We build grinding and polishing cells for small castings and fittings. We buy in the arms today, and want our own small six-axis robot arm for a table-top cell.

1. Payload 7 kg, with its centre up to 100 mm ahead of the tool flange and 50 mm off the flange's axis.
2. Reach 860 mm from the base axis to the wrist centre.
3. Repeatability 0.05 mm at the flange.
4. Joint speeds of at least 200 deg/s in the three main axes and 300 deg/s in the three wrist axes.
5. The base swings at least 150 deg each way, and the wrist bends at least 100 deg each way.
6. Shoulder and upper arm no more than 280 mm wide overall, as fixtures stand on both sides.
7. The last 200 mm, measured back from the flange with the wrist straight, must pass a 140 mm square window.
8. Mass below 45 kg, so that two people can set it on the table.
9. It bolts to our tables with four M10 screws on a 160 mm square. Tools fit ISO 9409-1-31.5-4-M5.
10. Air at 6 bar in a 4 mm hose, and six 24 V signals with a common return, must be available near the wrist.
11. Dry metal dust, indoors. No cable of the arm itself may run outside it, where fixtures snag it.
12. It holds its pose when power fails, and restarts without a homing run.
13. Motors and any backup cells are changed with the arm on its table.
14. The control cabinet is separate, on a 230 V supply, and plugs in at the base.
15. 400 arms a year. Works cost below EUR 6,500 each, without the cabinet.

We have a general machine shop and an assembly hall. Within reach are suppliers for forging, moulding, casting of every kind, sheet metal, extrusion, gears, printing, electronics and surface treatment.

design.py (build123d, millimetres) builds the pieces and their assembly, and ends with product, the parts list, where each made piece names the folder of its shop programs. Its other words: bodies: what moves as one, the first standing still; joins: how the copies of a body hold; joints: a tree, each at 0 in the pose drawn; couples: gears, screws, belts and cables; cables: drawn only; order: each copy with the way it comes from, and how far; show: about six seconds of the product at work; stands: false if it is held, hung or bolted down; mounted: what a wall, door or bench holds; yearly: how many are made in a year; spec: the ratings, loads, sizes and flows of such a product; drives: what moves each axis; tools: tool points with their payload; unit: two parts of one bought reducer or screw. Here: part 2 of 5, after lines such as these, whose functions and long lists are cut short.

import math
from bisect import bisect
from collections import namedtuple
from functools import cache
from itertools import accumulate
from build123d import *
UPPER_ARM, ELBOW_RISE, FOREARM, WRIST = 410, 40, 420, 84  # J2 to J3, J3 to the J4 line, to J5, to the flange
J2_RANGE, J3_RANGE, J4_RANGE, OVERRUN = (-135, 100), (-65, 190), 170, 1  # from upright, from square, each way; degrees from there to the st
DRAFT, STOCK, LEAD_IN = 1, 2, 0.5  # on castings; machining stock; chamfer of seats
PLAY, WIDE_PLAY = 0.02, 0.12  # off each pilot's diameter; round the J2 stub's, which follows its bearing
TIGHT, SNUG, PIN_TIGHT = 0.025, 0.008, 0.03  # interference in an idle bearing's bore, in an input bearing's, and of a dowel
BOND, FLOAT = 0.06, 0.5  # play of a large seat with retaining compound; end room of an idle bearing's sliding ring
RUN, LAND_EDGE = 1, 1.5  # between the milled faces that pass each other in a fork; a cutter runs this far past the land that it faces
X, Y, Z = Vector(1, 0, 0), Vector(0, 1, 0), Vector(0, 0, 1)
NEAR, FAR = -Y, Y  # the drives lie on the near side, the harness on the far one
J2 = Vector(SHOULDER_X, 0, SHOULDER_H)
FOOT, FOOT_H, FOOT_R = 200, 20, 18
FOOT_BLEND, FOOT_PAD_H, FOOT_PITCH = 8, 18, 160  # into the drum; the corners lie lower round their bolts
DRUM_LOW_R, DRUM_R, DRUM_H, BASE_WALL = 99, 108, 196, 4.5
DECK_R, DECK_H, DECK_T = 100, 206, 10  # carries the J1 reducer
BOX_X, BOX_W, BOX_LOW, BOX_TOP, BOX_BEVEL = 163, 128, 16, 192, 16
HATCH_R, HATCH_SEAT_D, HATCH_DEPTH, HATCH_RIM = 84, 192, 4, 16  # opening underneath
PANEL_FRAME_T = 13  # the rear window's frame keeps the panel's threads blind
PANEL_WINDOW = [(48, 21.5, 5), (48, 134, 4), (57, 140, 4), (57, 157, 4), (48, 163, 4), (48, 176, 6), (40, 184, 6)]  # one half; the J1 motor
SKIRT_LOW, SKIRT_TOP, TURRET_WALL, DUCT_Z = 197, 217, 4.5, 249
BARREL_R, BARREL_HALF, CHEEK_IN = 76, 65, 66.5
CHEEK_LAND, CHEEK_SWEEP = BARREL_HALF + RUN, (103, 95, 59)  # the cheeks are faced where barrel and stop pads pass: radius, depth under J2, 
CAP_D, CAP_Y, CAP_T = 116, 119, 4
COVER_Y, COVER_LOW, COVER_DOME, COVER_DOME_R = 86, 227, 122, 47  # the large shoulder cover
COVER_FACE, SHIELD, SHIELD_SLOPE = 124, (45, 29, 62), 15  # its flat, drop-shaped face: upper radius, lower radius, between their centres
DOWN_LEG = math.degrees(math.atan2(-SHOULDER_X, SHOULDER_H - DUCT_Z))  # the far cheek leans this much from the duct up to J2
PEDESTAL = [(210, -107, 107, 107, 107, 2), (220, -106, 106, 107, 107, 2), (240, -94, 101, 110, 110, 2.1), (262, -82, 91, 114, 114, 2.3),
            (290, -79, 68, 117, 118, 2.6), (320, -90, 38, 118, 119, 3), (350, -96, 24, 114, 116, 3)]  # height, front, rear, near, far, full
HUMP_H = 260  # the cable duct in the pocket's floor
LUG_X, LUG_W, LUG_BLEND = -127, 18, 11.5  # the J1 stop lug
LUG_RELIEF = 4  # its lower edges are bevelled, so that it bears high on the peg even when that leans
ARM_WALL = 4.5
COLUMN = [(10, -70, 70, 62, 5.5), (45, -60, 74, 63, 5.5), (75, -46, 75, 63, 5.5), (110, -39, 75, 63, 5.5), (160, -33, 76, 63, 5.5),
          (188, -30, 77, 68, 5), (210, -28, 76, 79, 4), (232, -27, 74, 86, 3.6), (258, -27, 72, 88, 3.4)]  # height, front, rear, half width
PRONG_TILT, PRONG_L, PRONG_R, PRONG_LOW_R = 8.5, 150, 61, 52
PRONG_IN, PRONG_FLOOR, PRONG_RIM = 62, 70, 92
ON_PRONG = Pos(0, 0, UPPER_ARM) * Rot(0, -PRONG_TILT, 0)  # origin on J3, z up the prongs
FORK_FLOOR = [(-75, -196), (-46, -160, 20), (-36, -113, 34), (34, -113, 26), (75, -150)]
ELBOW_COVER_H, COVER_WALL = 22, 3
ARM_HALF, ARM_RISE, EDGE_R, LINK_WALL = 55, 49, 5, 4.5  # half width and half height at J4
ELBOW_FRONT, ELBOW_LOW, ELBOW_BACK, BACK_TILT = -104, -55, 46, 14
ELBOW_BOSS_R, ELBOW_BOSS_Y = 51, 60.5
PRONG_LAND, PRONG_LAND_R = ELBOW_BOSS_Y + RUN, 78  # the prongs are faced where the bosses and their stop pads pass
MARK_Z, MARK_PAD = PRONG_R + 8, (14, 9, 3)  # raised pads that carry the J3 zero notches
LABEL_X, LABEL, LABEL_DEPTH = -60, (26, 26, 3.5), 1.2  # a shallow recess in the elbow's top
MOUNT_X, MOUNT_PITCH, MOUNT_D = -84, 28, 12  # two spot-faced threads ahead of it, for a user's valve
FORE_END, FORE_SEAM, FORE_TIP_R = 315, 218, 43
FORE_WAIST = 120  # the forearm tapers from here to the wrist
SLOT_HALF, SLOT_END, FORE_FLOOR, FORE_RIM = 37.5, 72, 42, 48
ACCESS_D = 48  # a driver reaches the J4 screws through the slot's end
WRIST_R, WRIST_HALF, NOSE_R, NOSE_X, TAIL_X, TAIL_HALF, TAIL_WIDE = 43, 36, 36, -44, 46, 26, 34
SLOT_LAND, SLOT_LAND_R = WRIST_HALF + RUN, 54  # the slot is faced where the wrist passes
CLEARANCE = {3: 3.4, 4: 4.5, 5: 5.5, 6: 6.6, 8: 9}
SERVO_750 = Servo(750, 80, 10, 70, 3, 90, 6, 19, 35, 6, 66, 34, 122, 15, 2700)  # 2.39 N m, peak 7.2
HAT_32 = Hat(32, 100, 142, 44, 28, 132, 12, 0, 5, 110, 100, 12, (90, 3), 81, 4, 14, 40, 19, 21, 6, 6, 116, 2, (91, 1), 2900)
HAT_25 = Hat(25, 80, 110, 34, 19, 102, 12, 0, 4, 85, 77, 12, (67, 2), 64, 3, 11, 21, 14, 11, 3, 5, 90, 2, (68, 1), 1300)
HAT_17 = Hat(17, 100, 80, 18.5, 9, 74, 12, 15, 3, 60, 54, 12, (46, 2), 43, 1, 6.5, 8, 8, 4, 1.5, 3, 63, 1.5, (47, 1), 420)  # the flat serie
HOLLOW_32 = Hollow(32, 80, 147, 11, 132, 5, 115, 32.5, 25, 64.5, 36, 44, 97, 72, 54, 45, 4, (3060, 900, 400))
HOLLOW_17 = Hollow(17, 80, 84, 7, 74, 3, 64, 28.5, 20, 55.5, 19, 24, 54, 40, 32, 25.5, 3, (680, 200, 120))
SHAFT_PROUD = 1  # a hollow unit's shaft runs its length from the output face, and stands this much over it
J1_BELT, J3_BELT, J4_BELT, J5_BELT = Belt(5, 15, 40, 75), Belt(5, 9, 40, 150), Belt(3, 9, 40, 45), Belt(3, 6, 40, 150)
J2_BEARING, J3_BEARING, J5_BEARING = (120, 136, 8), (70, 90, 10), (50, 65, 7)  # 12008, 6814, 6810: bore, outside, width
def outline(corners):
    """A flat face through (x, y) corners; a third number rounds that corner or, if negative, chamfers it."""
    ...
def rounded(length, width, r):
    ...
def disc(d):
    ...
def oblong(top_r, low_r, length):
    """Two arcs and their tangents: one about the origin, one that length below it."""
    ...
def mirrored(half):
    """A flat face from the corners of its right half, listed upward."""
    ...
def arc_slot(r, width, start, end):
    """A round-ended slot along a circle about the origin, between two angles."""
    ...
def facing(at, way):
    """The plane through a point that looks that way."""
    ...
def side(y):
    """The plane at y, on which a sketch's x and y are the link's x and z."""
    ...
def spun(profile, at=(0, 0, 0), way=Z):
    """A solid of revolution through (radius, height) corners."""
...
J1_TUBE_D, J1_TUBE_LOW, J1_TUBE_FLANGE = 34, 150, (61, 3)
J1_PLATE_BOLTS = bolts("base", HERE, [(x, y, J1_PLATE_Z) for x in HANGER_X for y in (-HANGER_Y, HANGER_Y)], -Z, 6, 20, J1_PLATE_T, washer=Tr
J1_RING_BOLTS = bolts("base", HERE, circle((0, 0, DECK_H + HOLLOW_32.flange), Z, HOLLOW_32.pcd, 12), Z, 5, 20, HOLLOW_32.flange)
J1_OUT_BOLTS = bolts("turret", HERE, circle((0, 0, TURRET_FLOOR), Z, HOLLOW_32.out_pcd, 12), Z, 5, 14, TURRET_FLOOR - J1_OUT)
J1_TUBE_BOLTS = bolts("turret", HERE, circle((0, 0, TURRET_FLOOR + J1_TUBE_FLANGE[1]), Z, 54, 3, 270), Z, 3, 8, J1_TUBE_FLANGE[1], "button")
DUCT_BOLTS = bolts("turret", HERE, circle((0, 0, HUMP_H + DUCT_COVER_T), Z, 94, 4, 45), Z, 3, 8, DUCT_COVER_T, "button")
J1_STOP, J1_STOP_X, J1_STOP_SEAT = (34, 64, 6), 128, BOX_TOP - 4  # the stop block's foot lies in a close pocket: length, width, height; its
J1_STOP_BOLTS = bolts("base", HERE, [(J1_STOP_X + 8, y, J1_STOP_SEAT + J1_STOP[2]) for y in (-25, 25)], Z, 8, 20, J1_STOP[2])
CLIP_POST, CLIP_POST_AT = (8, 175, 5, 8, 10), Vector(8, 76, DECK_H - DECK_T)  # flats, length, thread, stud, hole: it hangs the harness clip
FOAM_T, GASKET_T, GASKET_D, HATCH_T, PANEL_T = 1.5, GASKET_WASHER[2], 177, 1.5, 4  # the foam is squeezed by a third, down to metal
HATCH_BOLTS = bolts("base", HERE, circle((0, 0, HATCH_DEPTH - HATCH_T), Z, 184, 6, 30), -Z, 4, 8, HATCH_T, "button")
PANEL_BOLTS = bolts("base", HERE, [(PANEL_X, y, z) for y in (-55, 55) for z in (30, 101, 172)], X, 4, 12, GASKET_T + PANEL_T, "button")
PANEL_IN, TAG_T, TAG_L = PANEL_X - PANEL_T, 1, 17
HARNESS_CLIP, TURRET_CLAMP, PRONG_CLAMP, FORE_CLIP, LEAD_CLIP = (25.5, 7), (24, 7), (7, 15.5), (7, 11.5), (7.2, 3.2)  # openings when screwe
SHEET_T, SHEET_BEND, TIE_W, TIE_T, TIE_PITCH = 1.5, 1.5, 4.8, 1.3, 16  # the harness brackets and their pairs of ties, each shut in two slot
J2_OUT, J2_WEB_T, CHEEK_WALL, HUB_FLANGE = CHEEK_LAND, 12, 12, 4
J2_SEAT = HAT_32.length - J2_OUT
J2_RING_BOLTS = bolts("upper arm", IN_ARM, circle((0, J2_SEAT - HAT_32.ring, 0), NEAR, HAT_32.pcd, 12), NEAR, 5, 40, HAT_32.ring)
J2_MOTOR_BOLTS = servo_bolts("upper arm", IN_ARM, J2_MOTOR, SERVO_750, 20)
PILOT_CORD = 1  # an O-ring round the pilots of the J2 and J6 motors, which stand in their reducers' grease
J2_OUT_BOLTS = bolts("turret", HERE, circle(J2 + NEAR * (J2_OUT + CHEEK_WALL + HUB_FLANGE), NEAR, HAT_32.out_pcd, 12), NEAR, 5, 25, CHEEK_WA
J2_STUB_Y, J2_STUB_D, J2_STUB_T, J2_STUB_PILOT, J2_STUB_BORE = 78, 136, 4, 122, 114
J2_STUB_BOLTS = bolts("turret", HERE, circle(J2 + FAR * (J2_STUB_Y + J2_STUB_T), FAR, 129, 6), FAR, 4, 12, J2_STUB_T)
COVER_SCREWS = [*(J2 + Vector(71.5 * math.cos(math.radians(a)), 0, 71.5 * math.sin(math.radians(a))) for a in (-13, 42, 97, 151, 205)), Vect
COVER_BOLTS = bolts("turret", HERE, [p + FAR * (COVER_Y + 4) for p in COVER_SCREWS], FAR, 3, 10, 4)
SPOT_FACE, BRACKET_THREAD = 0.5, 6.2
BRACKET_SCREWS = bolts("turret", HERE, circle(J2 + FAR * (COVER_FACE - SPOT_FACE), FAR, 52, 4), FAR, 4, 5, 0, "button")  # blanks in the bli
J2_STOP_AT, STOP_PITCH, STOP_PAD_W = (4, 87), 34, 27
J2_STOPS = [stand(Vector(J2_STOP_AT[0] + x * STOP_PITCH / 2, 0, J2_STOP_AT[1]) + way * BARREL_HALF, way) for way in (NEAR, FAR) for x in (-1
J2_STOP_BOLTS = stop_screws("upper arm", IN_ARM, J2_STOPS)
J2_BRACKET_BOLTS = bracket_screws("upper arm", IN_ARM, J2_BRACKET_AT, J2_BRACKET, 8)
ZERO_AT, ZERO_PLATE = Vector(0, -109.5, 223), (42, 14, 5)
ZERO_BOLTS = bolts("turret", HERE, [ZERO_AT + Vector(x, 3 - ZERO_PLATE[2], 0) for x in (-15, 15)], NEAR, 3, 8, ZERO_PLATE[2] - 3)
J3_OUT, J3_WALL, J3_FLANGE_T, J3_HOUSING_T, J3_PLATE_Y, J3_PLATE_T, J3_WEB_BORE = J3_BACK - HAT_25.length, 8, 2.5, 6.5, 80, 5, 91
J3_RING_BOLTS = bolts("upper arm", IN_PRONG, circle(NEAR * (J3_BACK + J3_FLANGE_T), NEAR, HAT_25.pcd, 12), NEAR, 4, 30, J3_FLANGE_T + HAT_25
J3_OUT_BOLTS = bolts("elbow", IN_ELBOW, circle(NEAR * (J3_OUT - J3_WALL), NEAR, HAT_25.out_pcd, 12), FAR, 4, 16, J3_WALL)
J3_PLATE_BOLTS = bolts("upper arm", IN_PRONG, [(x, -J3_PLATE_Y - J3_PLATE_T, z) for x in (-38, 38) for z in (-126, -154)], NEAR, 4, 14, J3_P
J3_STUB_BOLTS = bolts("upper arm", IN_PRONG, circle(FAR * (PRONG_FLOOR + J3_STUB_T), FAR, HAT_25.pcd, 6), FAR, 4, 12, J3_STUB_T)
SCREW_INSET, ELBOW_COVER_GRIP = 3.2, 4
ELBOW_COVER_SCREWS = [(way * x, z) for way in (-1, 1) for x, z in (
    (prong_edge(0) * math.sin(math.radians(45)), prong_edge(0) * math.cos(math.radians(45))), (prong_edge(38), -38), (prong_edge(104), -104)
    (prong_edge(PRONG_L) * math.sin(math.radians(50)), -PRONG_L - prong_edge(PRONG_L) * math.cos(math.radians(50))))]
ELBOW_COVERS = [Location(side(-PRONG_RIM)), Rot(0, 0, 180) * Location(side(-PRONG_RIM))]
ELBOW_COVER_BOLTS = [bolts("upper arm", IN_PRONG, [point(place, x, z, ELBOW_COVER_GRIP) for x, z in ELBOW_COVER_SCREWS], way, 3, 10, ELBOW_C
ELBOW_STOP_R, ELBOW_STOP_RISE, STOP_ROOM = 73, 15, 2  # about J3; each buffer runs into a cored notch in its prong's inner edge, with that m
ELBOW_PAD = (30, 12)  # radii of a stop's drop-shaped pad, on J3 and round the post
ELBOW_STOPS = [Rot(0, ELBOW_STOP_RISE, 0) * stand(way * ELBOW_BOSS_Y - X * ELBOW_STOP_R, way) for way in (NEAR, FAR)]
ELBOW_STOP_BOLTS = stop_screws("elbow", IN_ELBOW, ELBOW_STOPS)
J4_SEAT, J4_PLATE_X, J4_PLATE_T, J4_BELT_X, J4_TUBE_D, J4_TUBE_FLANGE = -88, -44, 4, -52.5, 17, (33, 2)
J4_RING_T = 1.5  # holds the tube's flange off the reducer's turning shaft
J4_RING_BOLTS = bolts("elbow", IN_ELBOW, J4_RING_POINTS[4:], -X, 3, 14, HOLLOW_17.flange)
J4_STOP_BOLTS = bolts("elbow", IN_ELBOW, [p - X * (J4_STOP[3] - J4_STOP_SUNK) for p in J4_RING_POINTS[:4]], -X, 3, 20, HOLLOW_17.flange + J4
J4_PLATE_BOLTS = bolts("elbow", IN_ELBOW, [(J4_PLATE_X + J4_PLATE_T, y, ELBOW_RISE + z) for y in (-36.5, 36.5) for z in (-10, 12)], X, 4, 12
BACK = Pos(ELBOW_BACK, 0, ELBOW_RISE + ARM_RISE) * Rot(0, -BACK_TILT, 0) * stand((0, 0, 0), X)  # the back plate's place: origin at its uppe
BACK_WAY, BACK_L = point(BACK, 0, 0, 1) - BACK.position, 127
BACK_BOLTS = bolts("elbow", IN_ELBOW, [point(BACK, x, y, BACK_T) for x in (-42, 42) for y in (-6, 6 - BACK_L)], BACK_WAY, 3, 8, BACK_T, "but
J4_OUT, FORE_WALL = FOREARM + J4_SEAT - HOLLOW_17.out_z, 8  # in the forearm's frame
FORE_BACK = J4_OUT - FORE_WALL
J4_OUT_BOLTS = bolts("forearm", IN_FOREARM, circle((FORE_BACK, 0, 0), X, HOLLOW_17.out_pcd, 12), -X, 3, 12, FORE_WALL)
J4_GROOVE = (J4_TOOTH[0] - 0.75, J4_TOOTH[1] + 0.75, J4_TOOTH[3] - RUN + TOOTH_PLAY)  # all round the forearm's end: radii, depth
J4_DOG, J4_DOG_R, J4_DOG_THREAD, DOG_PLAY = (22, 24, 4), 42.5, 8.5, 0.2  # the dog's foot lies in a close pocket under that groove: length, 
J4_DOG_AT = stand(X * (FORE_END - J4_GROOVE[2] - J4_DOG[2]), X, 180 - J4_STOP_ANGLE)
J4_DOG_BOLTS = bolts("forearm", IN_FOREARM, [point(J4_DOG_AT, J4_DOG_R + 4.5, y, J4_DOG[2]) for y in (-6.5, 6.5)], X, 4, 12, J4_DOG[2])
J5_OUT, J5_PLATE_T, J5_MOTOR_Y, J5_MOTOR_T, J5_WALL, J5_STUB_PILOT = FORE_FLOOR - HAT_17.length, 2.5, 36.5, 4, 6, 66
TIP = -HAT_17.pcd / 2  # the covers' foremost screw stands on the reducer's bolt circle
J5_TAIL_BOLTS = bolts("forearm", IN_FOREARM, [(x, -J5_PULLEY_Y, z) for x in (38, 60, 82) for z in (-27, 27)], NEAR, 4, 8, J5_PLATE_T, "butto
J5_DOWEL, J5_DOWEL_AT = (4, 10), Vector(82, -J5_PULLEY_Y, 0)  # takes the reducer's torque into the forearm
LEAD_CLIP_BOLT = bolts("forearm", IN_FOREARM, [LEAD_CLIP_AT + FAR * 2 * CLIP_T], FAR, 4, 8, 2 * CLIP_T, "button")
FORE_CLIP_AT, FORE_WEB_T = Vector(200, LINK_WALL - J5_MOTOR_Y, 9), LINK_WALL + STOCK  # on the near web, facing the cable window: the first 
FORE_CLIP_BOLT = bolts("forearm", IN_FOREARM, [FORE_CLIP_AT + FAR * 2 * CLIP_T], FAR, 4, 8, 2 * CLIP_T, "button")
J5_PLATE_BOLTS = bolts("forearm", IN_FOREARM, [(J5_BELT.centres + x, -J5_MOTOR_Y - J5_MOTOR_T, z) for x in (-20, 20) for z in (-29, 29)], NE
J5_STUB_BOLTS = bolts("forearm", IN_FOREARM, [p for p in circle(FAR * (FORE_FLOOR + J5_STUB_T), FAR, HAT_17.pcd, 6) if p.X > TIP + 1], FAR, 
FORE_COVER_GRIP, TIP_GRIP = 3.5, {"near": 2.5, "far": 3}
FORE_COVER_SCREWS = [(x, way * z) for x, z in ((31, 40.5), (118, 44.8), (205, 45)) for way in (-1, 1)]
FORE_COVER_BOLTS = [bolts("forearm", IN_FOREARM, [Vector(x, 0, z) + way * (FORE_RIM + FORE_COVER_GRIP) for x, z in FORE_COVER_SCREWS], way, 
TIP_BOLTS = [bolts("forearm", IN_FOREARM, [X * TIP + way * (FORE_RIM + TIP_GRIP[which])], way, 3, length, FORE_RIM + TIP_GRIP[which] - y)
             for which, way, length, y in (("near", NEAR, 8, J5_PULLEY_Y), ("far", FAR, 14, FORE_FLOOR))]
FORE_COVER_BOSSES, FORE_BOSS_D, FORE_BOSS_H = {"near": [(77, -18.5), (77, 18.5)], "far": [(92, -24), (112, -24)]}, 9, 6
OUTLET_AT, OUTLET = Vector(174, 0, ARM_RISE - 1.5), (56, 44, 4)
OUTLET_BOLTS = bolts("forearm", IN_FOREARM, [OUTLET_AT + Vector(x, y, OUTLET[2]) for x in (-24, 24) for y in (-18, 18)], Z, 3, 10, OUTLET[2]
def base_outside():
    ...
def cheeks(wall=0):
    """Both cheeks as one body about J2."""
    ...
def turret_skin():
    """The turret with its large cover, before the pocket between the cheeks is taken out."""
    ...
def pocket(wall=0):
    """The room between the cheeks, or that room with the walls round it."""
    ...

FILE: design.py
def stop_lug():
    """Blended into the skirt: it bears 30 kN, and the J1 peg bends at 14."""
    low, root, half = SKIRT_LOW + 0.5, 1 - DRUM_R, LUG_W / 2
    flank = [(LUG_X - 2 * LUG_RELIEF, half), (root, half, LUG_BLEND), (root + 4, half + 14), (root + 12, half + 14), (root + 22, half)]
    plan = Plane.XY.offset(low + LUG_RELIEF) * outline([*flank, *((x, -y, *r) for x, y, *r in flank[::-1])])
    with BuildPart() as lug:
        extrude(plan, amount=40)
        extrude(plan, amount=LUG_RELIEF + 0.5, dir=-Z, taper=45)
        add(drafted(outline([(LUG_X, low, 2), (root + 6, low), (root + 6, 214), (root + 21, 228), (root + 21, 232), (LUG_X, 210, 2)]), half + 13), mode=Mode.INTERSECT)
    return lug.part


def prong_outline(inset=0):
    return oblong(PRONG_R - inset, PRONG_LOW_R - inset, PRONG_L)


@cache
def upper_arm_outside():
    with BuildPart() as arm:
        end = BARREL_HALF + STOCK
        add(spun([(0, -end), (BARREL_R - lean(STOCK), -end), (BARREL_R + lean(BARREL_HALF), 0), (BARREL_R - lean(STOCK), end), (0, end)], way=Y))
        add(lofted([(z, a, b, w, w, n) for z, a, b, w, n in COLUMN], count=20))
        add(ON_PRONG * drafted(prong_outline(-lean(PRONG_RIM)), PRONG_RIM + STOCK))
    return arm.part


def fork(wall=0):
    """The room between the prongs, or that room with the walls round it."""
    floor = [(x - math.copysign(wall, x), z - wall, *(v - wall / 2 for v in r)) for x, z, *r in FORK_FLOOR]
    with BuildPart() as room:
        add(prism(outline([(-85, floor[0][1] - 5), *floor[1:-1], (85, floor[-1][1] - 8), (85, 85), (-85, 85)]), -PRONG_IN - wall, PRONG_IN + wall))
        fillet([e for e in room.edges() if abs(abs(e.center().Y) - PRONG_IN - wall) < 0.01 and e.center().Z < -100 and abs(e.center().X) < 84], 14)
        if not wall:
            cut(*lands(disc(2 * (PRONG_LAND_R - LAND_EDGE)), PRONG_LAND))
            add(stop_notches())
    return ON_PRONG * room.part


def elbow_back(z, out=0):
    """Where the elbow housing's sloping back stands at that height."""
    return ELBOW_BACK + out + (ELBOW_RISE + ARM_RISE - z) * math.tan(math.radians(BACK_TILT))


@cache
def elbow_outside():
    top, chin, front, back = ELBOW_RISE + ARM_RISE + 0.5, ELBOW_RISE - ARM_RISE - 0.5, ELBOW_FRONT - STOCK - 1, STOCK + 1
    with BuildPart() as elbow:
        add(drafted(outline([(front, chin), (-83, chin, 8), (-38, ELBOW_LOW, 25), (58, ELBOW_LOW, 20), (elbow_back(-36, back), -36), (elbow_back(top, back), top), (front, top)]), ARM_HALF, EDGE_R))
        end = ELBOW_BOSS_Y + STOCK
        add(spun([(0, -end), (ELBOW_BOSS_R, -end), (ELBOW_BOSS_R + 0.5, 1 - ARM_HALF), (ELBOW_BOSS_R + 0.5, ARM_HALF - 1), (ELBOW_BOSS_R, end), (0, end)], way=Y))
        for way in (NEAR, FAR):  # the stops' pads run out of the bosses; the zero marks' pads
            extrude(side(way.Y * (ARM_HALF - 1)) * Rot(0, 0, -90 - ELBOW_STOP_RISE) * oblong(*ELBOW_PAD, ELBOW_STOP_R), amount=end - ARM_HALF + 1, dir=way, taper=10)
            extrude(side(way.Y * (ARM_HALF - 1)) * Pos(0, MARK_Z) * rounded(*MARK_PAD[:2], 3), amount=MARK_PAD[2] + 1, dir=way, taper=10)
    return elbow.part


def forearm_outline(end, inset=0):
    """The forearm's side view, from the wrist to that end."""
    r, rise, x = FORE_TIP_R - inset, ARM_RISE - inset, FORE_WAIST
    slope = math.atan2(ARM_RISE, x) - math.asin(FORE_TIP_R / math.hypot(x, ARM_RISE))
    touch, corner = Vector(-r * math.sin(slope), r * math.cos(slope)), x + inset * math.tan(slope / 2)
    return Face(Wire([Edge.make_three_point_arc(touch, (-r, 0), (touch.X, -touch.Y)),
                      *Wire.make_polygon([(touch.X, -touch.Y), (corner, -rise), (end, -rise), (end, rise), (corner, rise), touch], close=False).edges()]))


@cache
def forearm_outside():
    with BuildPart() as fore:
        add(drafted(forearm_outline(FORE_END + STOCK + 1, -lean(FORE_RIM)), ARM_HALF, EDGE_R))
        for way in (1, -1):  # stepped back for the side covers
            with BuildSketch(Plane.XY.offset(-60)):
                add(outline([(-60, way * (FORE_RIM + STOCK)), (FORE_SEAM - STOCK - 1, way * (FORE_RIM + STOCK)), (FORE_SEAM - STOCK, way * 60), (-60, way * 60)]))
            extrude(amount=120, mode=Mode.SUBTRACT)
    return fore.part


def slot(wall=0):
    """The room for the wrist between the forearm's prongs."""
    half, end = SLOT_HALF + wall, SLOT_END + wall
    return Solid.extrude(Plane.XY.offset(-65) * outline([(-60, -half), (end, -half, 6), (end, half, 6), (-60, half)]), Z * 130)


@cache
def wrist_outside():
    with BuildPart() as wrist:
        end = WRIST_HALF + STOCK
        add(spun([(0, -end), (WRIST_R - 0.3, -end), (WRIST_R + 0.4, 0), (WRIST_R - 0.3, end), (0, end)], way=Y))
        nose = spun([(0, 0), (NOSE_R - 1, 0), (NOSE_R - 1, 32), (NOSE_R, 38), (NOSE_R, 60), (0, 60)], way=-X)
        add(nose & drafted(outline([(NOSE_X - STOCK - lean(NOSE_R), -40), (5, -40), (5, 40), (NOSE_X - STOCK - lean(NOSE_R), 40)]), 40))
        add(drafted(outline([(10, -TAIL_HALF - 4), (TAIL_X + STOCK + 1, -TAIL_HALF), (TAIL_X + STOCK + 1, TAIL_HALF), (10, TAIL_HALF + 4)]), TAIL_WIDE, 3))
    return wrist.part


def elbow_cover_body(wall=0):
    """The oblong cover's outside, standing on its rim, or the room under it."""
    low = -STOCK - bool(wall)
    with BuildPart() as cover:
        extrude(Plane.XY.offset(low) * prong_outline(wall + low * 0.16), amount=ELBOW_COVER_H - wall - low, taper=9)
        fillet(cover.faces().sort_by(Axis.Z)[-1].edges(), 10 - wall)
    return cover.part


# ================================================================ base
BASE_SEATS = [Seat(Z * DECK_H, Z, HOLLOW_32.body, DECK_T + 1, True), Seat(Vector(), -Z, HATCH_SEAT_D, HATCH_DEPTH), Seat(Z * HATCH_DEPTH, -Z, GASKET_D, GASKET_T)]
FOOT_HOLES = [Drilled(Vector(x, y, 0), -Z, 11, FOOT_H + 1, kind="through") for x in (-FOOT_PITCH / 2, FOOT_PITCH / 2) for y in (-FOOT_PITCH / 2, FOOT_PITCH / 2)]  # for M10
DOWEL_HOLES = [Drilled(Vector(-60 * way, 88 * way, 0), -Z, 6, 10, kind="reamed") for way in (-1, 1)]  # 6 H7
STOP_BOSS_Z = 174
BASE_HOLES = [*FOOT_HOLES, *DOWEL_HOLES, *tapped(J1_RING_BOLTS, DECK_T), *tapped(J1_STOP_BOLTS, J1_STOP_SEAT - STOP_BOSS_Z), *tapped(HATCH_BOLTS), *tapped(PANEL_BOLTS), *tapped(J1_PLATE_BOLTS),
              tapped_hole(CLIP_POST_AT + Z * DECK_T, Z, CLIP_POST[2], DECK_T, True)]
BASE_NOTCHES = [Notch(Z * DRUM_H + way * DRUM_R, Z, way, 6, 2) for way in (NEAR, FAR)]
HANGER_Z = J1_PLATE_Z + J1_PLATE_T


def stop_seat():
    return Pos(J1_STOP_X, 0) * rounded(J1_STOP[0] + 0.2, J1_STOP[1] + 0.2, 5.5)


def hangers(width):
    """Where the J1 motor plate hangs from the deck."""
    return [Pos(sum(HANGER_X) / 2, y) * rounded(HANGER_X[1] - HANGER_X[0] + width + 0.2, width, width / 2 - 0.1) for y in (-HANGER_Y, HANGER_Y)]


@cache
def base_room():
    low, high, wide = DRUM_LOW_R - BASE_WALL, DRUM_R - BASE_WALL - 1, BOX_W / 2 - BASE_WALL
    ceiling = DECK_H - DECK_T
    with BuildPart() as room:
        turn([(0, -30), (HATCH_R, -30), (HATCH_R, HATCH_RIM), (low, HATCH_RIM, 3), (high, ceiling - 13, 6), (high - 12, ceiling, 6),
              (HOLLOW_32.body / 2 - STOCK, ceiling), (HOLLOW_32.body / 2 - STOCK, DECK_H + 30), (0, DECK_H + 30)])
        with BuildSketch(Plane.YZ.offset(50)):
            top = BOX_TOP - BASE_WALL - 0.5
            add(outline([(-wide, BOX_LOW + 5, 4), (wide, BOX_LOW + 5, 4), (wide, top - 14, 4), (wide - 14, top, 4), (14 - wide, top, 4), (-wide, top - 14, 4)]))
        extrude(amount=BOX_X - PANEL_FRAME_T - 50)
        with BuildSketch(Plane.YZ.offset(BOX_X - PANEL_FRAME_T - 1)):
            add(mirrored(PANEL_WINDOW))
        extrude(amount=40)
        with BuildSketch(Plane.XY.offset(HANGER_Z - STOCK)):
            add(hangers(13))
        extrude(amount=ceiling - HANGER_Z + STOCK + 2, mode=Mode.SUBTRACT)
        cut(block(J1_STOP_X - 21, BOX_X, -37, 37, J1_STOP_SEAT - BASE_WALL, BOX_TOP), *(rod((p.X, p.Y, STOP_BOSS_Z), Z, 16, 12) for p in J1_STOP_BOLTS.points))
    return room.part


def make_base():
    with BuildPart() as base:
        add(base_outside())
        cut(base_room(), block(-150, 150, -150, 150, -10, 0), block(BOX_X, 200, -80, 80, 0, 220), rod(Z * DECK_H, Z, 250, 10))
        with BuildSketch(Plane.XY.offset(DRUM_H)):  # the turret's skirt runs in this step
            Circle(DRUM_R + 2)
            Circle(DECK_R, mode=Mode.SUBTRACT)
        extrude(amount=20, mode=Mode.SUBTRACT)
        cut(*(Solid.extrude(Pos(0, 0, HANGER_Z) * pad, Z * -4) for pad in hangers(15)))
        extrude(Plane.XY.offset(J1_STOP_SEAT) * stop_seat(), amount=5, mode=Mode.SUBTRACT)
        bore(*BASE_SEATS)
        drill(BASE_HOLES)
        notch(BASE_NOTCHES)
    return base.part


# ================================================================ turret and its large cover
SKIRT_BORE = DECK_R + 1.5
SKIRT_ROOF_R = COVER_Y - 8  # the hollow's cone ends inside the cover's seat, which leaves a full wall under the cover's step
TURRET_SEATS = {
    "below": [Seat(Z * (J1_OUT - 3), -Z, HOLLOW_32.out, 3, True), Seat(Z * J1_OUT, -Z, HOLLOW_32.shaft + 3, SHAFT_PROUD + 1), Seat(Z * J1_OUT, -Z, J1_TUBE_D + 0.4, 12),
              Seat(Z * SKIRT_LOW, -Z, 2 * SKIRT_BORE, DECK_H + 3 - SKIRT_LOW)],
    "above": [Seat(Z * (TURRET_FLOOR + 4), Z, DUCT_HOLE_D - 2, 4)],
    "near": [Seat(J2 + NEAR * CAP_Y, NEAR, CAP_D - 5, CAP_Y - J2_OUT - CHEEK_WALL), Seat(J2 + NEAR * (J2_OUT + CHEEK_WALL), NEAR, HAT_32.recess[0], CHEEK_WALL + 3, True)],
    "far": [Seat(J2 + FAR * COVER_Y, FAR, J2_STUB_D + 1, COVER_Y - J2_STUB_Y), Seat(J2 + FAR * J2_STUB_Y, FAR, J2_STUB_PILOT + WIDE_PLAY, 15, True)]}
TURRET_NOTCHES = [*(Notch(Z * SKIRT_LOW + way * DRUM_R, -Z, way, 6, 2) for way in (NEAR, FAR)), *(Notch(J2 - X * (BARREL_R + 0.5) + way * CHEEK_LAND, -X, -way, 2.5, 5) for way in (NEAR, FAR))]
LEG_FLOOR, CLAMP_POST, TURRET_CLAMP_R = CHEEK_IN + 6, (7, 12, 4, 7, 8), 83  # the fixed end of the J2 loop stands on two posts, that far from the axis
ON_LEG = Pos(J2) * Rot(0, -DOWN_LEG, 0)
TURRET_CLAMP_AT = ON_LEG * stand((0, COVER_Y + CLAMP_POST[1], -TURRET_CLAMP_R), FAR)
TURRET_CLAMP_BOLTS = clamp_screws("turret", HERE, TURRET_CLAMP_AT, TURRET_CLAMP)
CLAMP_POSTS = [Vector(p.X, COVER_Y, p.Z) for p in TURRET_CLAMP_BOLTS.points]
TURRET_EARTH_AT = Vector(-43, COVER_Y, 279)  # the one link that no motor earths
TURRET_EARTH_BOLT = bolts("turret", HERE, [TURRET_EARTH_AT + FAR * TAG_T], FAR, 4, 8, TAG_T, washer=True)
TURRET_HOLES = [*cleared(J1_OUT_BOLTS), *tapped(J1_TUBE_BOLTS, TURRET_FLOOR - J1_OUT), *tapped(DUCT_BOLTS, 1.2 * TURRET_WALL), *tapped(J2_STUB_BOLTS, J2_STUB_Y - CHEEK_LAND),
                *(Drilled(p + FAR * HUB_FLANGE, NEAR, CLEARANCE[5], CHEEK_WALL, kind="through") for p in J2_OUT_BOLTS.points),
                *tapped(COVER_BOLTS), *tapped(ZERO_BOLTS), *(tapped_hole(p, FAR, 4, CLAMP_POST[3] + 1) for p in CLAMP_POSTS), *tapped(TURRET_EARTH_BOLT)]
COVER_STEP = COVER_LOW - 1


@cache
def turret_inner_skin(wall):
    return lofted(PEDESTAL, wall, draft=0.3) + cheeks(wall)


def stop_ledge(angle, way):
    """Where a J2 buffer lands on a cheek's waist, with the arm at that angle."""
    (x, z), half = J2_STOP_AT, BARREL_HALF + POST_TOP + 2
    end = x + way * ((STOP_PITCH + BUFFER_D) / 2 - lean(CHEEK_IN))
    return Pos(J2) * Rot(0, angle, 0) * drafted(outline([(end, z - 20), (end, z + 8, 5), (end + way * 30, z + 10), (end + way * 30, z - 20)]), half, 2)

@cache
def turret_outside():
    with BuildPart() as turret:
        add(turret_skin())
        add([stop_ledge(angle + way * OVERRUN, way) for angle, way in zip(J2_RANGE, (-1, 1))])
        with BuildSketch(Plane.YZ):  # the large cover takes the far side
            add(outline([(COVER_Y + STOCK, COVER_STEP), (140, COVER_STEP - 2), (140, 460), (COVER_Y + STOCK, 460)]))
        extrude(amount=140, both=True, mode=Mode.SUBTRACT)
        with BuildSketch(side(-101)):  # pad of the zero plate
            with Locations((ZERO_AT.X, ZERO_AT.Z)):
                SlotOverall(ZERO_PLATE[0] + 3, ZERO_PLATE[1] + 3)
        extrude(amount=-ZERO_AT.Y - 101 + STOCK, taper=6)
    return turret.part


def cheek_sweep(inset=0):
    """What is faced of each cheek: a circle about J2, flattened over the pocket's floor."""
    r, low, corner = (size - inset for size in CHEEK_SWEEP)
    with BuildSketch() as swept:
        Circle(r - corner)
        split(bisect_by=Plane.XZ.offset(low - corner), keep=Keep.BOTTOM)
        offset(amount=corner)
    return Pos(J2.X, J2.Z) * swept.sketch.face()


@cache
def turret_pocket():
    """The pocket, with the cheeks' stock and the stop lug left standing."""
    return pocket() - lands(cheek_sweep(2 * LAND_EDGE), CHEEK_LAND) - stop_lug()


@cache
def turret_room():
    """The skirt's hollow, the cable duct, the near cheek's hollow and the cable way in the far cheek."""
    with BuildPart() as room:
        add(turret_inner_skin(TURRET_WALL))
        cut(pocket(TURRET_WALL), block(-150, 150, -150, 150, 150, TURRET_FLOOR + STOCK), block(-150, 150, CHEEK_IN - 8, 150, 150, 460),
            rod(J2 + NEAR * 60, NEAR, 2 * BARREL_R + 8, J2_OUT + CHEEK_WALL + STOCK - 60), block(-150, -56, -CHEEK_IN - 12, 150, 150, 300), block(56, 150, -CHEEK_IN - 12, 150, 150, 300))
        turn([(0, 170), (SKIRT_BORE - STOCK, 170), (SKIRT_BORE - STOCK, 214.5, 3), (SKIRT_ROOF_R, 227, 6), (HOLLOW_32.out / 2 + 8, 227), (HOLLOW_32.out / 2 + 6, J1_OUT - 3 - STOCK), (15, J1_OUT - 3 - STOCK),
              (15, TURRET_FLOOR + STOCK + 2), (DUCT_HOLE_D / 2, TURRET_FLOOR + STOCK + 2), (DUCT_HOLE_D / 2, HUMP_H + 6), (0, HUMP_H + 6)])
        add(rod(J2 + NEAR * 100, NEAR, CAP_D - 5 - 2 * STOCK, 48))
        add(rod(J2 + NEAR * 50, NEAR, HAT_32.recess[0] - 2 * STOCK, 60))
        add(rod(J2 + FAR * 50, FAR, J2_STUB_PILOT - 2 * STOCK, 65))
        leg = outline([(-56, TURRET_FLOOR + 1, 6), (58, TURRET_FLOOR + 1, 6), (52, 263, 6), (-52, 263, 6)])
        add(prism(leg, LEG_FLOOR, 115))
        add(block(-42, 22, 40, LEG_FLOOR + 5, TURRET_FLOOR + STOCK + 0.5, HUMP_H - 6, 3))
    return room.part


def make_turret():
    with BuildPart() as turret:
        add(turret_outside())
        add(stop_lug())
        cut(turret_pocket(), turret_room())
        cut(block(-150, 150, -150, 150, 180, SKIRT_LOW), block(-150, 150, COVER_Y, 150, COVER_STEP + 0.5, 460), rod(J2 + NEAR * CAP_Y, NEAR, 170, 10),
            prism(cheek_sweep(), -CHEEK_LAND, CHEEK_LAND), block(ZERO_AT.X - 26, ZERO_AT.X + 26, -120, ZERO_AT.Y, ZERO_AT.Z - 11, ZERO_AT.Z + 11, 8),
            rod(Z * (J1_OUT - 3), -Z, HOLLOW_32.out + 20, 4))
        bore(*(seat for seats in TURRET_SEATS.values() for seat in seats))
        drill(TURRET_HOLES)
        notch(TURRET_NOTCHES)
    return turret.part


COVER_BOSSES = [J2 + Vector(x, 0, 0) for x in (-14, 14)]
BOSS_D, BOSS_H = 10, 4  # pairs of tapped bosses for a user's hoses
SHOULDER_COVER_HOLES = [*cleared(COVER_BOLTS, 24), *(user_thread(p, FAR, BRACKET_THREAD) for p in BRACKET_SCREWS.points), *(Drilled(p + FAR * SPOT_FACE, FAR, 8.3, SPOT_FACE, kind="flat") for p in BRACKET_SCREWS.points),
                        *(tapped_hole(p + FAR * (COVER_FACE + BOSS_H), FAR, 4, 5.5) for p in COVER_BOSSES)]


def shield(wall=0):
    """The cover's raised face, or the room behind it."""
    height = 32
    grow = (height - wall) * math.tan(math.radians(SHIELD_SLOPE)) - 0.7 * wall
    with BuildPart() as face:
        extrude(side(COVER_FACE - height) * Pos(J2.X, J2.Z) * Rot(0, 0, DOWN_LEG) * oblong(SHIELD[0] + grow, SHIELD[1] + grow, SHIELD[2]), amount=height - wall, dir=FAR, taper=SHIELD_SLOPE)
        fillet(face.faces().sort_by(Axis.Y)[-1].edges(), 2.5)
    return face.part


def shoulder_cover_room():
    with BuildPart() as room:
        add(turret_inner_skin(COVER_WALL + 0.5))
        add(shield(COVER_WALL + 0.5))
        cut(*(Solid.make_cone(5.5, 7, 45, facing(p + FAR * (COVER_Y - STOCK - 2), FAR)) for p in COVER_SCREWS))
        cut(Solid.make_cone(32, 35, 9, facing(J2 + FAR * (COVER_FACE - 10), FAR)))
        with BuildSketch(Plane.YZ):  # the lower wall closes the rim all round
            add(outline([(60, 200), (140, 200), (140, COVER_LOW + 6), (60, COVER_LOW + 4)]))
        extrude(amount=140, both=True, mode=Mode.SUBTRACT)
    return room.part


@cache
def shoulder_cover_outside():
    rim = COVER_Y - STOCK
    with BuildPart() as cover:
        add(turret_skin())
        add(shield())
        with BuildSketch(Plane.YZ):
            add(outline([(rim, COVER_LOW), (140, COVER_LOW + 1.5), (140, 460), (rim, 460)]))
        extrude(amount=140, both=True, mode=Mode.INTERSECT)
        add([Solid.make_cone(BOSS_D / 2 + 0.5, BOSS_D / 2, BOSS_H + 1, facing(p + FAR * (COVER_FACE - 1), FAR)) for p in COVER_BOSSES])
    return cover.part


def make_shoulder_cover():
    with BuildPart() as cover:
        add(shoulder_cover_outside())
        cut(shoulder_cover_room(), block(-150, 150, 60, COVER_Y, 200, 460))
        drill(SHOULDER_COVER_HOLES)
    return cover.part


# ================================================================ upper arm
ELBOW = Z * UPPER_ARM
FROM_PRONG = ON_PRONG.inverse()
PRONG_POCKET = PRONG_FLOOR - STOCK
CLAMP_PAD_D, CLAMP_PAD_Y = 10, PRONG_POCKET + 6  # two bosses in the far pocket keep the threads of the harness clamp's posts blind
CLAMP_LEAN, CLAMP_ASIDE, CLAMP_BACK = 22, 47, 60  # the clamp aims along a tangent of the J3 coil: degrees, that far from the axis, that far before it touches
CLAMP_PAD_AT = Rot(0, -CLAMP_LEAN, 0) * stand((-CLAMP_ASIDE, CLAMP_PAD_Y, -CLAMP_BACK), FAR)
GATE_FLAT = BARREL_R - 0.5  # under the barrel, where the gate is milled off
ARM_SEATS = {  # each axis's seats are brought to size from the near side, in one set-up; the reducers' are gauged, to the middle of H7
    "near": [Seat(NEAR * BARREL_HALF, NEAR, HAT_32.od + PLAY, BARREL_HALF + J2_SEAT, True), Seat(Y * J2_SEAT, NEAR, SERVO_750.pilot, J2_WEB_T + 1, True),
             Seat(ELBOW + NEAR * PRONG_RIM, NEAR, HAT_25.od + PLAY, PRONG_RIM - PRONG_FLOOR, True), Seat(ELBOW + NEAR * PRONG_FLOOR, NEAR, J3_WEB_BORE + 1, 12)],
    "far": [Seat(FAR * BARREL_HALF, FAR, J2_BEARING[1] + BOND, J2_BEARING[2], True), Seat(Y * (J2_SEAT + J2_WEB_T + 4), FAR, 116, 4), Seat(Y * (J2_SEAT + J2_WEB_T), FAR, *groove(SERVO_750.pilot, PILOT_CORD)),
            Seat(ELBOW + FAR * PRONG_RIM, FAR, HAT_25.od, PRONG_RIM - PRONG_FLOOR), Seat(ELBOW + FAR * PRONG_FLOOR, FAR, J3_WEB_BORE, 12, True)]}
PLUG_PLATE_AT, PLUG_PLATE = stand((0, PRONG_POCKET, -147), FAR), (84, 32, 6)  # the wrist's lines part in plugs on this plate
PRONG_CLAMP_AT = CLAMP_PAD_AT * Pos(0, 0, CLAMP_POST[1])  # the fixed end of the J3 coil: it holds the lines on edge, over the stub's screws
PRONG_CLAMP_BOLTS = clamp_screws("upper arm", IN_PRONG, PRONG_CLAMP_AT, PRONG_CLAMP)
PRONG_POSTS, COIL_Y = [p + NEAR * (CLAMP_POST[1] + PRONG_CLAMP_BOLTS.grip) for p in PRONG_CLAMP_BOLTS.points], PRONG_CLAMP_AT.position.Y + clip_reach(PRONG_CLAMP)[1]
PLUG_PLATE_BOLTS = bolts("upper arm", IN_PRONG, [point(PLUG_PLATE_AT, x, 0, SHEET_T) for x in (-37, 37)], FAR, 4, 8, SHEET_T, "button")
ARM_HOLES = [*tapped(J2_RING_BOLTS, J2_WEB_T + STOCK), *tapped(J2_MOTOR_BOLTS, J2_WEB_T + STOCK), *(h for joint in J2_STOP_BOLTS for h in tapped(joint)), *tapped(J2_BRACKET_BOLTS),
             *moved([*tapped(J3_RING_BOLTS, PRONG_FLOOR - PRONG_LAND), *tapped(J3_STUB_BOLTS, PRONG_FLOOR - PRONG_LAND), *tapped(J3_PLATE_BOLTS), *(tapped_hole(p, FAR, 4, CLAMP_POST[3] + 1) for p in PRONG_POSTS),
                     *tapped(PLUG_PLATE_BOLTS, PRONG_POCKET - PRONG_IN + 1), *(h for joint in ELBOW_COVER_BOLTS for h in tapped(joint))], FROM_PRONG)]
ARM_NOTCHES = [*(Notch(way * BARREL_HALF - X * BARREL_R, way, -X, 5, 2) for way in (NEAR, FAR)), *(Notch(ELBOW + Z * (PRONG_R + 0.5) + way * PRONG_LAND, Z, -way, 2, 5) for way in (NEAR, FAR))]


def post_seats(places):
    return [Seat(p.position, point(p, 0, 0, 1) - p.position, SPIGOT_D, POST_SPIGOT, True) for p in places]


def stop_notches(wall=0):
    """Where the J3 buffers run into the prongs, in the prongs' frame, or that room with the walls round it."""
    width, half, level = BUFFER_D + 2 * STOP_ROOM, ELBOW_BOSS_Y + POST_TOP + STOP_ROOM + wall, 180 - ELBOW_STOP_RISE - PRONG_TILT
    front, rear = (level - angle - way * (OVERRUN - math.degrees(STOP_ROOM / ELBOW_STOP_R)) for angle, way in zip(J3_RANGE, (-1, 1)))
    return [prism(arc_slot(ELBOW_STOP_R, width + 2 * wall, *ends), -half, half) for ends in ((front - 40, front), (rear, rear + 40))]


def j3_plate_seat():
    return outline([(-45, -114, 6), (45, -114, 6), (45, -157, 6), (31, -184, 8), (-31, -184, 8), (-45, -157, 6)])


@cache
def upper_arm_body():
    """The outside with the pads of the J2 stops."""
    with BuildPart() as arm:
        add(upper_arm_outside())
        add(drafted(Pos(*J2_STOP_AT) * rounded(STOP_PITCH + STOP_PAD_W, STOP_PAD_W, 10), BARREL_HALF + STOCK))
    return arm.part


@cache
def upper_arm_room():
    """The barrel's two rooms, the column and the motor's place under the fork. The core follows the column's flare up to the prongs, so that their roots are no thicker than the wall."""
    r, web, shoulder = BARREL_R - ARM_WALL, J2_SEAT + J2_WEB_T + STOCK, BARREL_HALF - J2_BEARING[2] + STOCK
    with BuildPart() as room:
        add(lofted([(z, a, b, w, w, n) for z, a, b, w, n in COLUMN], ARM_WALL + 0.5, count=20))
        add(ON_PRONG * prism(prong_outline(ARM_WALL + 1), -PRONG_IN + 1, PRONG_IN - 1))
        cut(fork(ARM_WALL), *(ON_PRONG * prism(prong_outline(1), way * PRONG_IN, way * 120) for way in (-1, 1)), block(-100, 100, -120, 120, -20, 38),
            rod(Y * (web + 2), -Y, 2 * BARREL_R + 3, 100), rod(Y * (shoulder - 9), Y, 2 * BARREL_R + 3, 100))
        cut(*(spun([(0, 0), (STOP_PAD_W / 2 + 2, 0), (STOP_PAD_W / 2, POST_SPIGOT + 4), (6, POST_SPIGOT + POST_THREAD + 6), (0, POST_SPIGOT + POST_THREAD + 6)], s.at, -s.way) for s in post_seats(J2_STOPS)))
        cut(*(block(-100, 100, way * (BARREL_HALF - POST_SPIGOT - 2), way * BARREL_HALF, J2_STOP_AT[1] - 3, J2_STOP_AT[1] + 3) for way in (-1, 1)))  # ribs tie those bosses to the front and rear walls
        add(spun([(0, -95), (HAT_32.od / 2 - STOCK, -95), (HAT_32.od / 2 - STOCK, J2_SEAT - STOCK), (SERVO_750.pilot / 2 - STOCK, J2_SEAT - STOCK), (SERVO_750.pilot / 2 - STOCK, web),
                  (r, web), (r, shoulder - 12, 2), (r - 5, shoulder - 7), (r - 5, shoulder), (J2_BEARING[1] / 2 - STOCK, shoulder), (J2_BEARING[1] / 2 - STOCK, 95), (0, 95)], way=Y))
    return room.part


def prong_room(way):
    """The pocket under an elbow cover, with its bore and its window."""
    near, y = way == NEAR, way.Y
    with BuildPart() as room:
        add(prism(oblong(HAT_25.od / 2 - STOCK, PRONG_LOW_R - 7, PRONG_L), y * PRONG_POCKET, y * 120))
        cut(rod(way * 60, way, HAT_25.od + 7, PRONG_FLOOR + STOCK - 60))
        cut(*stop_notches(ARM_WALL))
        if near:  # ledges of the motor plate
            cut(*(block(x - 10, x + 10, -J3_PLATE_Y - STOCK, -60, -162, -119, 3) for x in (-42, 42)))
        else:
            cut(*(rod(p, NEAR, CLAMP_PAD_D, CLAMP_PAD_Y - PRONG_IN) for p in PRONG_POSTS))
        add(rod(way * 50, way, J3_WEB_BORE - 2 * STOCK, 30))
        add(prism(mirrored([(19, -192, 6), (32, -178, 8), (32, -118, 14)]), y * 50, y * 76) if near else block(-32, 32, 44, 76, -190, -130, 14))
    return ON_PRONG * room.part


def make_upper_arm():
    with BuildPart() as arm:
        add(upper_arm_body())
        cut(fork(), upper_arm_room(), prong_room(NEAR), prong_room(FAR))
        for y in (-1, 1):
            cut(prism(outline([(-90, -90), (90, -90), (90, 104), (-90, 104)]), y * BARREL_HALF, y * 80), prism(outline([(-90, 190), (90, 190), (90, 490), (-90, 490)]), y * PRONG_RIM, y * 100))
        cut(ON_PRONG * prism(j3_plate_seat(), -J3_PLATE_Y, -100), block(-30, 30, -80, 80, -90, -GATE_FLAT), rod(ELBOW + NEAR * PRONG_LAND, FAR, 2 * PRONG_LAND_R, 2 * PRONG_LAND))
        bore(*ARM_SEATS["near"], *ARM_SEATS["far"], *post_seats(J2_STOPS))
        drill(ARM_HOLES)
        notch(ARM_NOTCHES)
    return arm.part


ELBOW_COVER_BOSSES = [Vector(x, -62, 0) for x in (-8, 20)]
ELBOW_COVER_HOLES = [*moved(cleared(ELBOW_COVER_BOLTS[0], ELBOW_COVER_H - ELBOW_COVER_GRIP), ELBOW_COVERS[0]), *(tapped_hole(p + Z * (ELBOW_COVER_H + BOSS_H), Z, 4, 5.5) for p in ELBOW_COVER_BOSSES)]


def elbow_cover_room():
    with BuildPart() as room:
        add(elbow_cover_body(COVER_WALL))
        cut(*(Solid.make_cone(5, 5.8, 30, Plane((x, y, -4))) for x, y in ELBOW_COVER_SCREWS))
        cut(*(Solid.make_cone(4, 5, 4, Plane(p + Z * (ELBOW_COVER_H - COVER_WALL - 2.5))) for p in ELBOW_COVER_BOSSES))
    return room.part


def elbow_cover_outside():
    with BuildPart() as cover:
        add(elbow_cover_body())
        add([Solid.make_cone(BOSS_D / 2 + 0.5, BOSS_D / 2, BOSS_H + 1, Plane(p + Z * (ELBOW_COVER_H - 1))) for p in ELBOW_COVER_BOSSES])
    return cover.part


def make_elbow_cover():
    with BuildPart() as cover:
        add(elbow_cover_outside())
        cut(elbow_cover_room())
        split(bisect_by=Plane.XY)
        drill(ELBOW_COVER_HOLES)
    return cover.part


# ================================================================ elbow housing
J4_LINE = Z * ELBOW_RISE
LABEL_AT = Vector(LABEL_X, 0, ELBOW_RISE + ARM_RISE + 0.5 - LABEL_DEPTH)
ELBOW_SEATS = {
    "front": [Seat(J4_LINE + X * ELBOW_FRONT, -X, HOLLOW_17.od + 1, J4_SEAT - ELBOW_FRONT), Seat(J4_LINE + X * J4_SEAT, -X, HOLLOW_17.body, 13, True)],
    "near": [Seat(NEAR * ELBOW_BOSS_Y, NEAR, HAT_25.out, ELBOW_BOSS_Y - J3_OUT, True)],
    "far": [Seat(FAR * ELBOW_BOSS_Y, FAR, J3_BEARING[1] + PLAY, J3_BEARING[2] + FLOAT, True)],
    "top": [Seat(Vector(MOUNT_X, way * MOUNT_PITCH / 2, LABEL_AT.Z + LABEL_DEPTH), Z, MOUNT_D, LABEL_DEPTH) for way in (-1, 1)]}
J4_RIB = (32.5, 43)  # the faced part of the ribs, from and to
ELBOW_HOLES = [*tapped(J4_RING_BOLTS, 12), *tapped(J4_PLATE_BOLTS), *(h._replace(at=h.at - h.way * J3_WALL, way=-h.way) for h in cleared(J3_OUT_BOLTS)), *tapped(BACK_BOLTS),
               *tapped(J4_STOP_BOLTS, 12), *(h for joint in ELBOW_STOP_BOLTS for h in tapped(joint, POST_THREAD)), *(tapped_hole(s.at - Z * s.depth, Z, 4, 6) for s in ELBOW_SEATS["top"])]
ELBOW_NOTCHES = [*(Notch(Z * (MARK_Z - MARK_PAD[1] / 2) + way * (ARM_HALF + MARK_PAD[2]), way, -Z, 2, MARK_PAD[1] + 2) for way in (NEAR, FAR)), Notch(J4_LINE + X * ELBOW_FRONT + FAR * ARM_HALF, -X, FAR, 5, 2)]


def back_window():
    """The opening under the back plate, in that plate's plane."""
    a, b, top, low = 47, 36, -7, 7 - BACK_L
    return outline([(-a, low + 8, 2), (-b, low + 6, 3), (-b, low, 2), (b, low, 2), (b, low + 6, 3), (a, low + 8, 2), (a, top - 8, 2), (b, top - 6, 3), (b, top, 2), (-b, top, 2), (-b, top - 6, 3), (-a, top - 8, 2)])


@cache
def elbow_room():
    top, chin, front, wide = ELBOW_RISE + ARM_RISE - LINK_WALL, ELBOW_RISE - ARM_RISE + LINK_WALL, J4_SEAT + 12, ARM_HALF - LINK_WALL
    with BuildPart() as room:
        add(prism(outline([(front, chin - 6), (-36, ELBOW_LOW + LINK_WALL + 0.5, 21), (54, ELBOW_LOW + LINK_WALL + 0.5, 12), (elbow_back(-34, -9), -34), (elbow_back(top, -9), top, 3), (front, top, 3)]), -wide, wide))
        add(BACK * Solid.extrude(Pos(0, 0, -14) * back_window(), Z * 42))
        for way in (-1, 1):  # ribs that carry the motor plate, and pads of the stops
            cut(*(block(front - 2, J4_PLATE_X + rise, way * J4_RIB[0], way * y, p.Z - 5, p.Z + 5) for p in J4_PLATE_BOLTS.points[:2] for rise, y in ((-1.5, 52), (STOCK, J4_RIB[1]))))
            cut(block(front - 2, -57.5, way * (ELBOW_BOSS_Y - POST_SPIGOT - POST_THREAD), way * 52, 5, 33, 3))
        cut(spun([(33, -52), (48, -52), (45.5, J3_WALL + STOCK - J3_OUT), (33, J3_WALL + STOCK - J3_OUT)], way=Y), rod(NEAR * (J3_OUT - 5), NEAR, 90, 3), rod(FAR * 46, FAR, 2 * ELBOW_BOSS_R - 2, 8))
        add(rod(Y * 30, Y, J3_BEARING[1] - 2 * STOCK, 58))
        add(spun([(0, -front - 4), (HOLLOW_17.body / 2 - STOCK, -front - 4), (HOLLOW_17.body / 2 - STOCK, STOCK - J4_SEAT), (HOLLOW_17.od / 2 - STOCK, STOCK - J4_SEAT), (HOLLOW_17.od / 2 - STOCK, 130), (0, 130)], J4_LINE, -X))
    return room.part


def make_elbow_housing():
    with BuildPart() as elbow:
        add(elbow_outside())
        cut(elbow_room(), block(-130, ELBOW_FRONT, -70, 70, -70, 100), BACK * block(-70, 70, -170, 20, 0, 20))
        cut(*(rod(way * ELBOW_BOSS_Y, way, 180, 5) for way in (NEAR, FAR)), rod(NEAR * (J3_OUT - J3_WALL), FAR, 86, 4), block(J4_PLATE_X, J4_PLATE_X + 4, -45, 45, ELBOW_RISE - 20, ELBOW_RISE + 24))
        extrude(Plane(LABEL_AT) * rounded(*LABEL), amount=3, mode=Mode.SUBTRACT)
        bore(*(seat for seats in ELBOW_SEATS.values() for seat in seats), *post_seats(ELBOW_STOPS))
        drill(ELBOW_HOLES)
        notch(ELBOW_NOTCHES)
    return elbow.part


# ================================================================ forearm
FORE_BORE, FORE_PAD_D, OUTLET_WINDOW = 28, 48, (40, 28, 6)
J4_TUBE_SEAT = J4_RING_T + J4_TUBE_FLANGE[1] + 0.05
FORE_SEATS = {
    "rear": [Seat(X * FORE_END, X, HOLLOW_17.out, FORE_END - J4_OUT, True), Seat(X * J4_OUT, X, J4_TUBE_FLANGE[0], J4_TUBE_SEAT, True), Seat(X * (J4_OUT - J4_TUBE_SEAT), X, FORE_BORE, FORE_WALL)],
    "near": [Seat(NEAR * FORE_RIM, NEAR, HAT_17.od, 14, True)], "far": [Seat(FAR * FORE_FLOOR, FAR, J5_STUB_PILOT, 8, True), Seat(FAR * FORE_RIM, FAR, HAT_17.od, FORE_RIM - FORE_FLOOR)]}

FORE_HOLES = [*(Drilled(p + X * FORE_WALL, X, CLEARANCE[3], FORE_WALL, kind="through") for p in J4_OUT_BOLTS.points),
              *tapped(J5_TAIL_BOLTS, FORE_FLOOR - SLOT_LAND)[:2], *tapped(J5_TAIL_BOLTS, FORE_FLOOR - SLOT_HALF)[2:4], *tapped(J5_TAIL_BOLTS)[4:],
              *tapped(J5_PLATE_BOLTS, 9), *tapped(J5_STUB_BOLTS, FORE_FLOOR - SLOT_LAND), *tapped(TIP_BOLTS[1], FORE_FLOOR - SLOT_LAND), *tapped(J4_DOG_BOLTS, J4_DOG_THREAD),
              *(h for joint in FORE_COVER_BOLTS for h in tapped(joint)), *tapped(OUTLET_BOLTS, 7), *tapped(LEAD_CLIP_BOLT, FORE_FLOOR - J5_MOTOR_Y + LINK_WALL),
              tapped_hole(FORE_CLIP_AT + NEAR * FORE_WEB_T, NEAR, FORE_CLIP_BOLT.m, FORE_WEB_T, True),
              Drilled(J5_DOWEL_AT + FAR * J5_PLATE_T, NEAR, J5_DOWEL[0] - PIN_TIGHT, J5_DOWEL[1] - J5_PLATE_T, kind="reamed")]
FORE_NOTCHES = [Notch(X * FORE_END + FAR * ARM_HALF, X, FAR, 5, 2), Notch(Z * FORE_TIP_R + FAR * SLOT_HALF, Z, NEAR, 1.5, 4)]


def dog_foot(play=0):
    return Pos(J4_DOG_R, 0) * rounded(J4_DOG[0] + play, J4_DOG[1] + play, 4)


def side_pocket():
    """The room under a side cover: round about the reducer, and clear of the cover's screws behind it."""
    r, rim = HAT_17.od / 2 - 0.25, 8
    corner = Vector(r * math.cos(math.radians(64)), r * math.sin(math.radians(64)))
    ends = outline([(corner.X, -corner.Y), (FORE_WAIST, rim - ARM_RISE), (FORE_SEAM - rim, rim - ARM_RISE, 8), (FORE_SEAM - rim, ARM_RISE - rim, 8), (FORE_WAIST, ARM_RISE - rim), (corner.X, corner.Y)])
    return Face(Wire([Edge.make_three_point_arc(corner, (-r, 0), (corner.X, -corner.Y)), *(e for e in ends.edges() if e.center().X > corner.X + 1)]))


def cored_pocket():
    return Face(side_pocket().outer_wire().offset_2d(-STOCK - 0.5))


def outlet_seat():
    return rounded(OUTLET[0] + 1, OUTLET[1] + 1, 4.5)


def j5_plate_seat():
    return Pos(J5_BELT.centres, 0) * rounded(68, 76, 7.5)


@cache
def forearm_room():
    root, rise, web = SLOT_END + LINK_WALL, ARM_RISE - LINK_WALL, J5_MOTOR_Y - LINK_WALL
    with BuildPart() as room:
        add(prism(outline([(root, 3 - rise, 4), (FORE_WAIST, -rise), (FORE_BACK - STOCK, -rise, 3), (FORE_BACK - STOCK, rise, 3), (FORE_WAIST, rise), (root, rise - 3, 4)]), -web, web))
        add(block(FORE_SEAM + LINK_WALL, FORE_BACK - STOCK - 0.5, LINK_WALL - ARM_HALF, ARM_HALF - LINK_WALL, 0.5 - rise, rise - 0.5, 4))
        add(block(SLOT_END + 17, FORE_SEAM - 11, 20, 80, -37, 37, 8))  # the window on the cable side
        add(block(J5_BELT.centres - 23, J5_BELT.centres + 31, -80, -20, -22, 22, 4))  # the motor's window
        add(block(SLOT_END + 22, FORE_SEAM - 12, -80, -J5_MOTOR_Y - STOCK, -36, 36, 8))
        add([prism(cored_pocket(), y * (FORE_FLOOR + STOCK), y * 80) for y in (-1, 1)])
        cut(*(rod(p + FAR * (J5_MOTOR_T - 1), FAR, 10, 10) for p in J5_PLATE_BOLTS.points), *(rod(p + FAR * 8, FAR, 11, 5) for p in J5_TAIL_BOLTS.points[4:]))
        cut(block(OUTLET_AT.X - 30, OUTLET_AT.X + 30, -24, 24, OUTLET_AT.Z - 7, 60, 3))
        cut(block(J4_DOG_AT.position.X - J4_DOG_THREAD, FORE_END, -ARM_HALF, -22, 22, ARM_RISE))  # behind the stop dog
        add(rod(X * (FORE_BACK - 6), X, FORE_BORE - 2 * STOCK, 45))
        add(rod(X * (root + 2), -X, ACCESS_D, LINK_WALL + 4))
    return room.part


def forearm_slot():
    """The wrist's slot, with the stock and the cored bores of both prongs."""
    return slot() - lands(disc(2 * (SLOT_LAND_R - LAND_EDGE)), SLOT_LAND) + rod(Vector(), NEAR, HAT_17.od - 2 * STOCK, 72) + rod(Vector(), FAR, J5_STUB_PILOT - 2 * STOCK, 72)


def make_forearm():
    with BuildPart() as fore:
        add(forearm_outside())
        cut(forearm_slot(), forearm_room(), block(FORE_END, 340, -70, 70, -70, 70), rod(X * FORE_BACK, -X, FORE_PAD_D, 4), rod(NEAR * SLOT_LAND, FAR, 2 * SLOT_LAND_R, 2 * SLOT_LAND))
        for y in (-1, 1):
            cut(block(-60, FORE_SEAM, y * FORE_RIM, y * 70, -70, 70), prism(side_pocket(), y * FORE_FLOOR, y * 60))
        cut(prism(j5_plate_seat(), -J5_MOTOR_Y, -60))
        extrude(Plane(OUTLET_AT) * outlet_seat(), amount=4, mode=Mode.SUBTRACT)
        extrude(Plane(OUTLET_AT) * rounded(*OUTLET_WINDOW), amount=-10, mode=Mode.SUBTRACT)
        bore(*(seat for seats in FORE_SEATS.values() for seat in seats))
        with BuildSketch(Plane.YZ.offset(FORE_END)):
            Circle(J4_GROOVE[1])
            Circle(J4_GROOVE[0], mode=Mode.SUBTRACT)
        extrude(amount=-J4_GROOVE[2], mode=Mode.SUBTRACT)
        extrude(J4_DOG_AT * dog_foot(DOG_PLAY), amount=J4_GROOVE[2] + J4_DOG[2], dir=X, mode=Mode.SUBTRACT)
        drill(FORE_HOLES)
        notch(FORE_NOTCHES)
    return fore.part


FORE_COVER_H = ARM_HALF - FORE_RIM


def fore_cover_holes(which):
    screws = [FORE_COVER_BOLTS[0]._replace(points=[Vector(*p, grip) for p in points], way=Z, grip=grip) for points, grip in ((FORE_COVER_SCREWS, FORE_COVER_GRIP), ([(TIP, 0)], TIP_GRIP[which]))]
    return [*(h for joint in screws for h in cleared(joint, FORE_COVER_H - joint.grip)),
            *(user_thread((x, y, FORE_COVER_H + FORE_BOSS_H), Z) for x, y in FORE_COVER_BOSSES[which])]
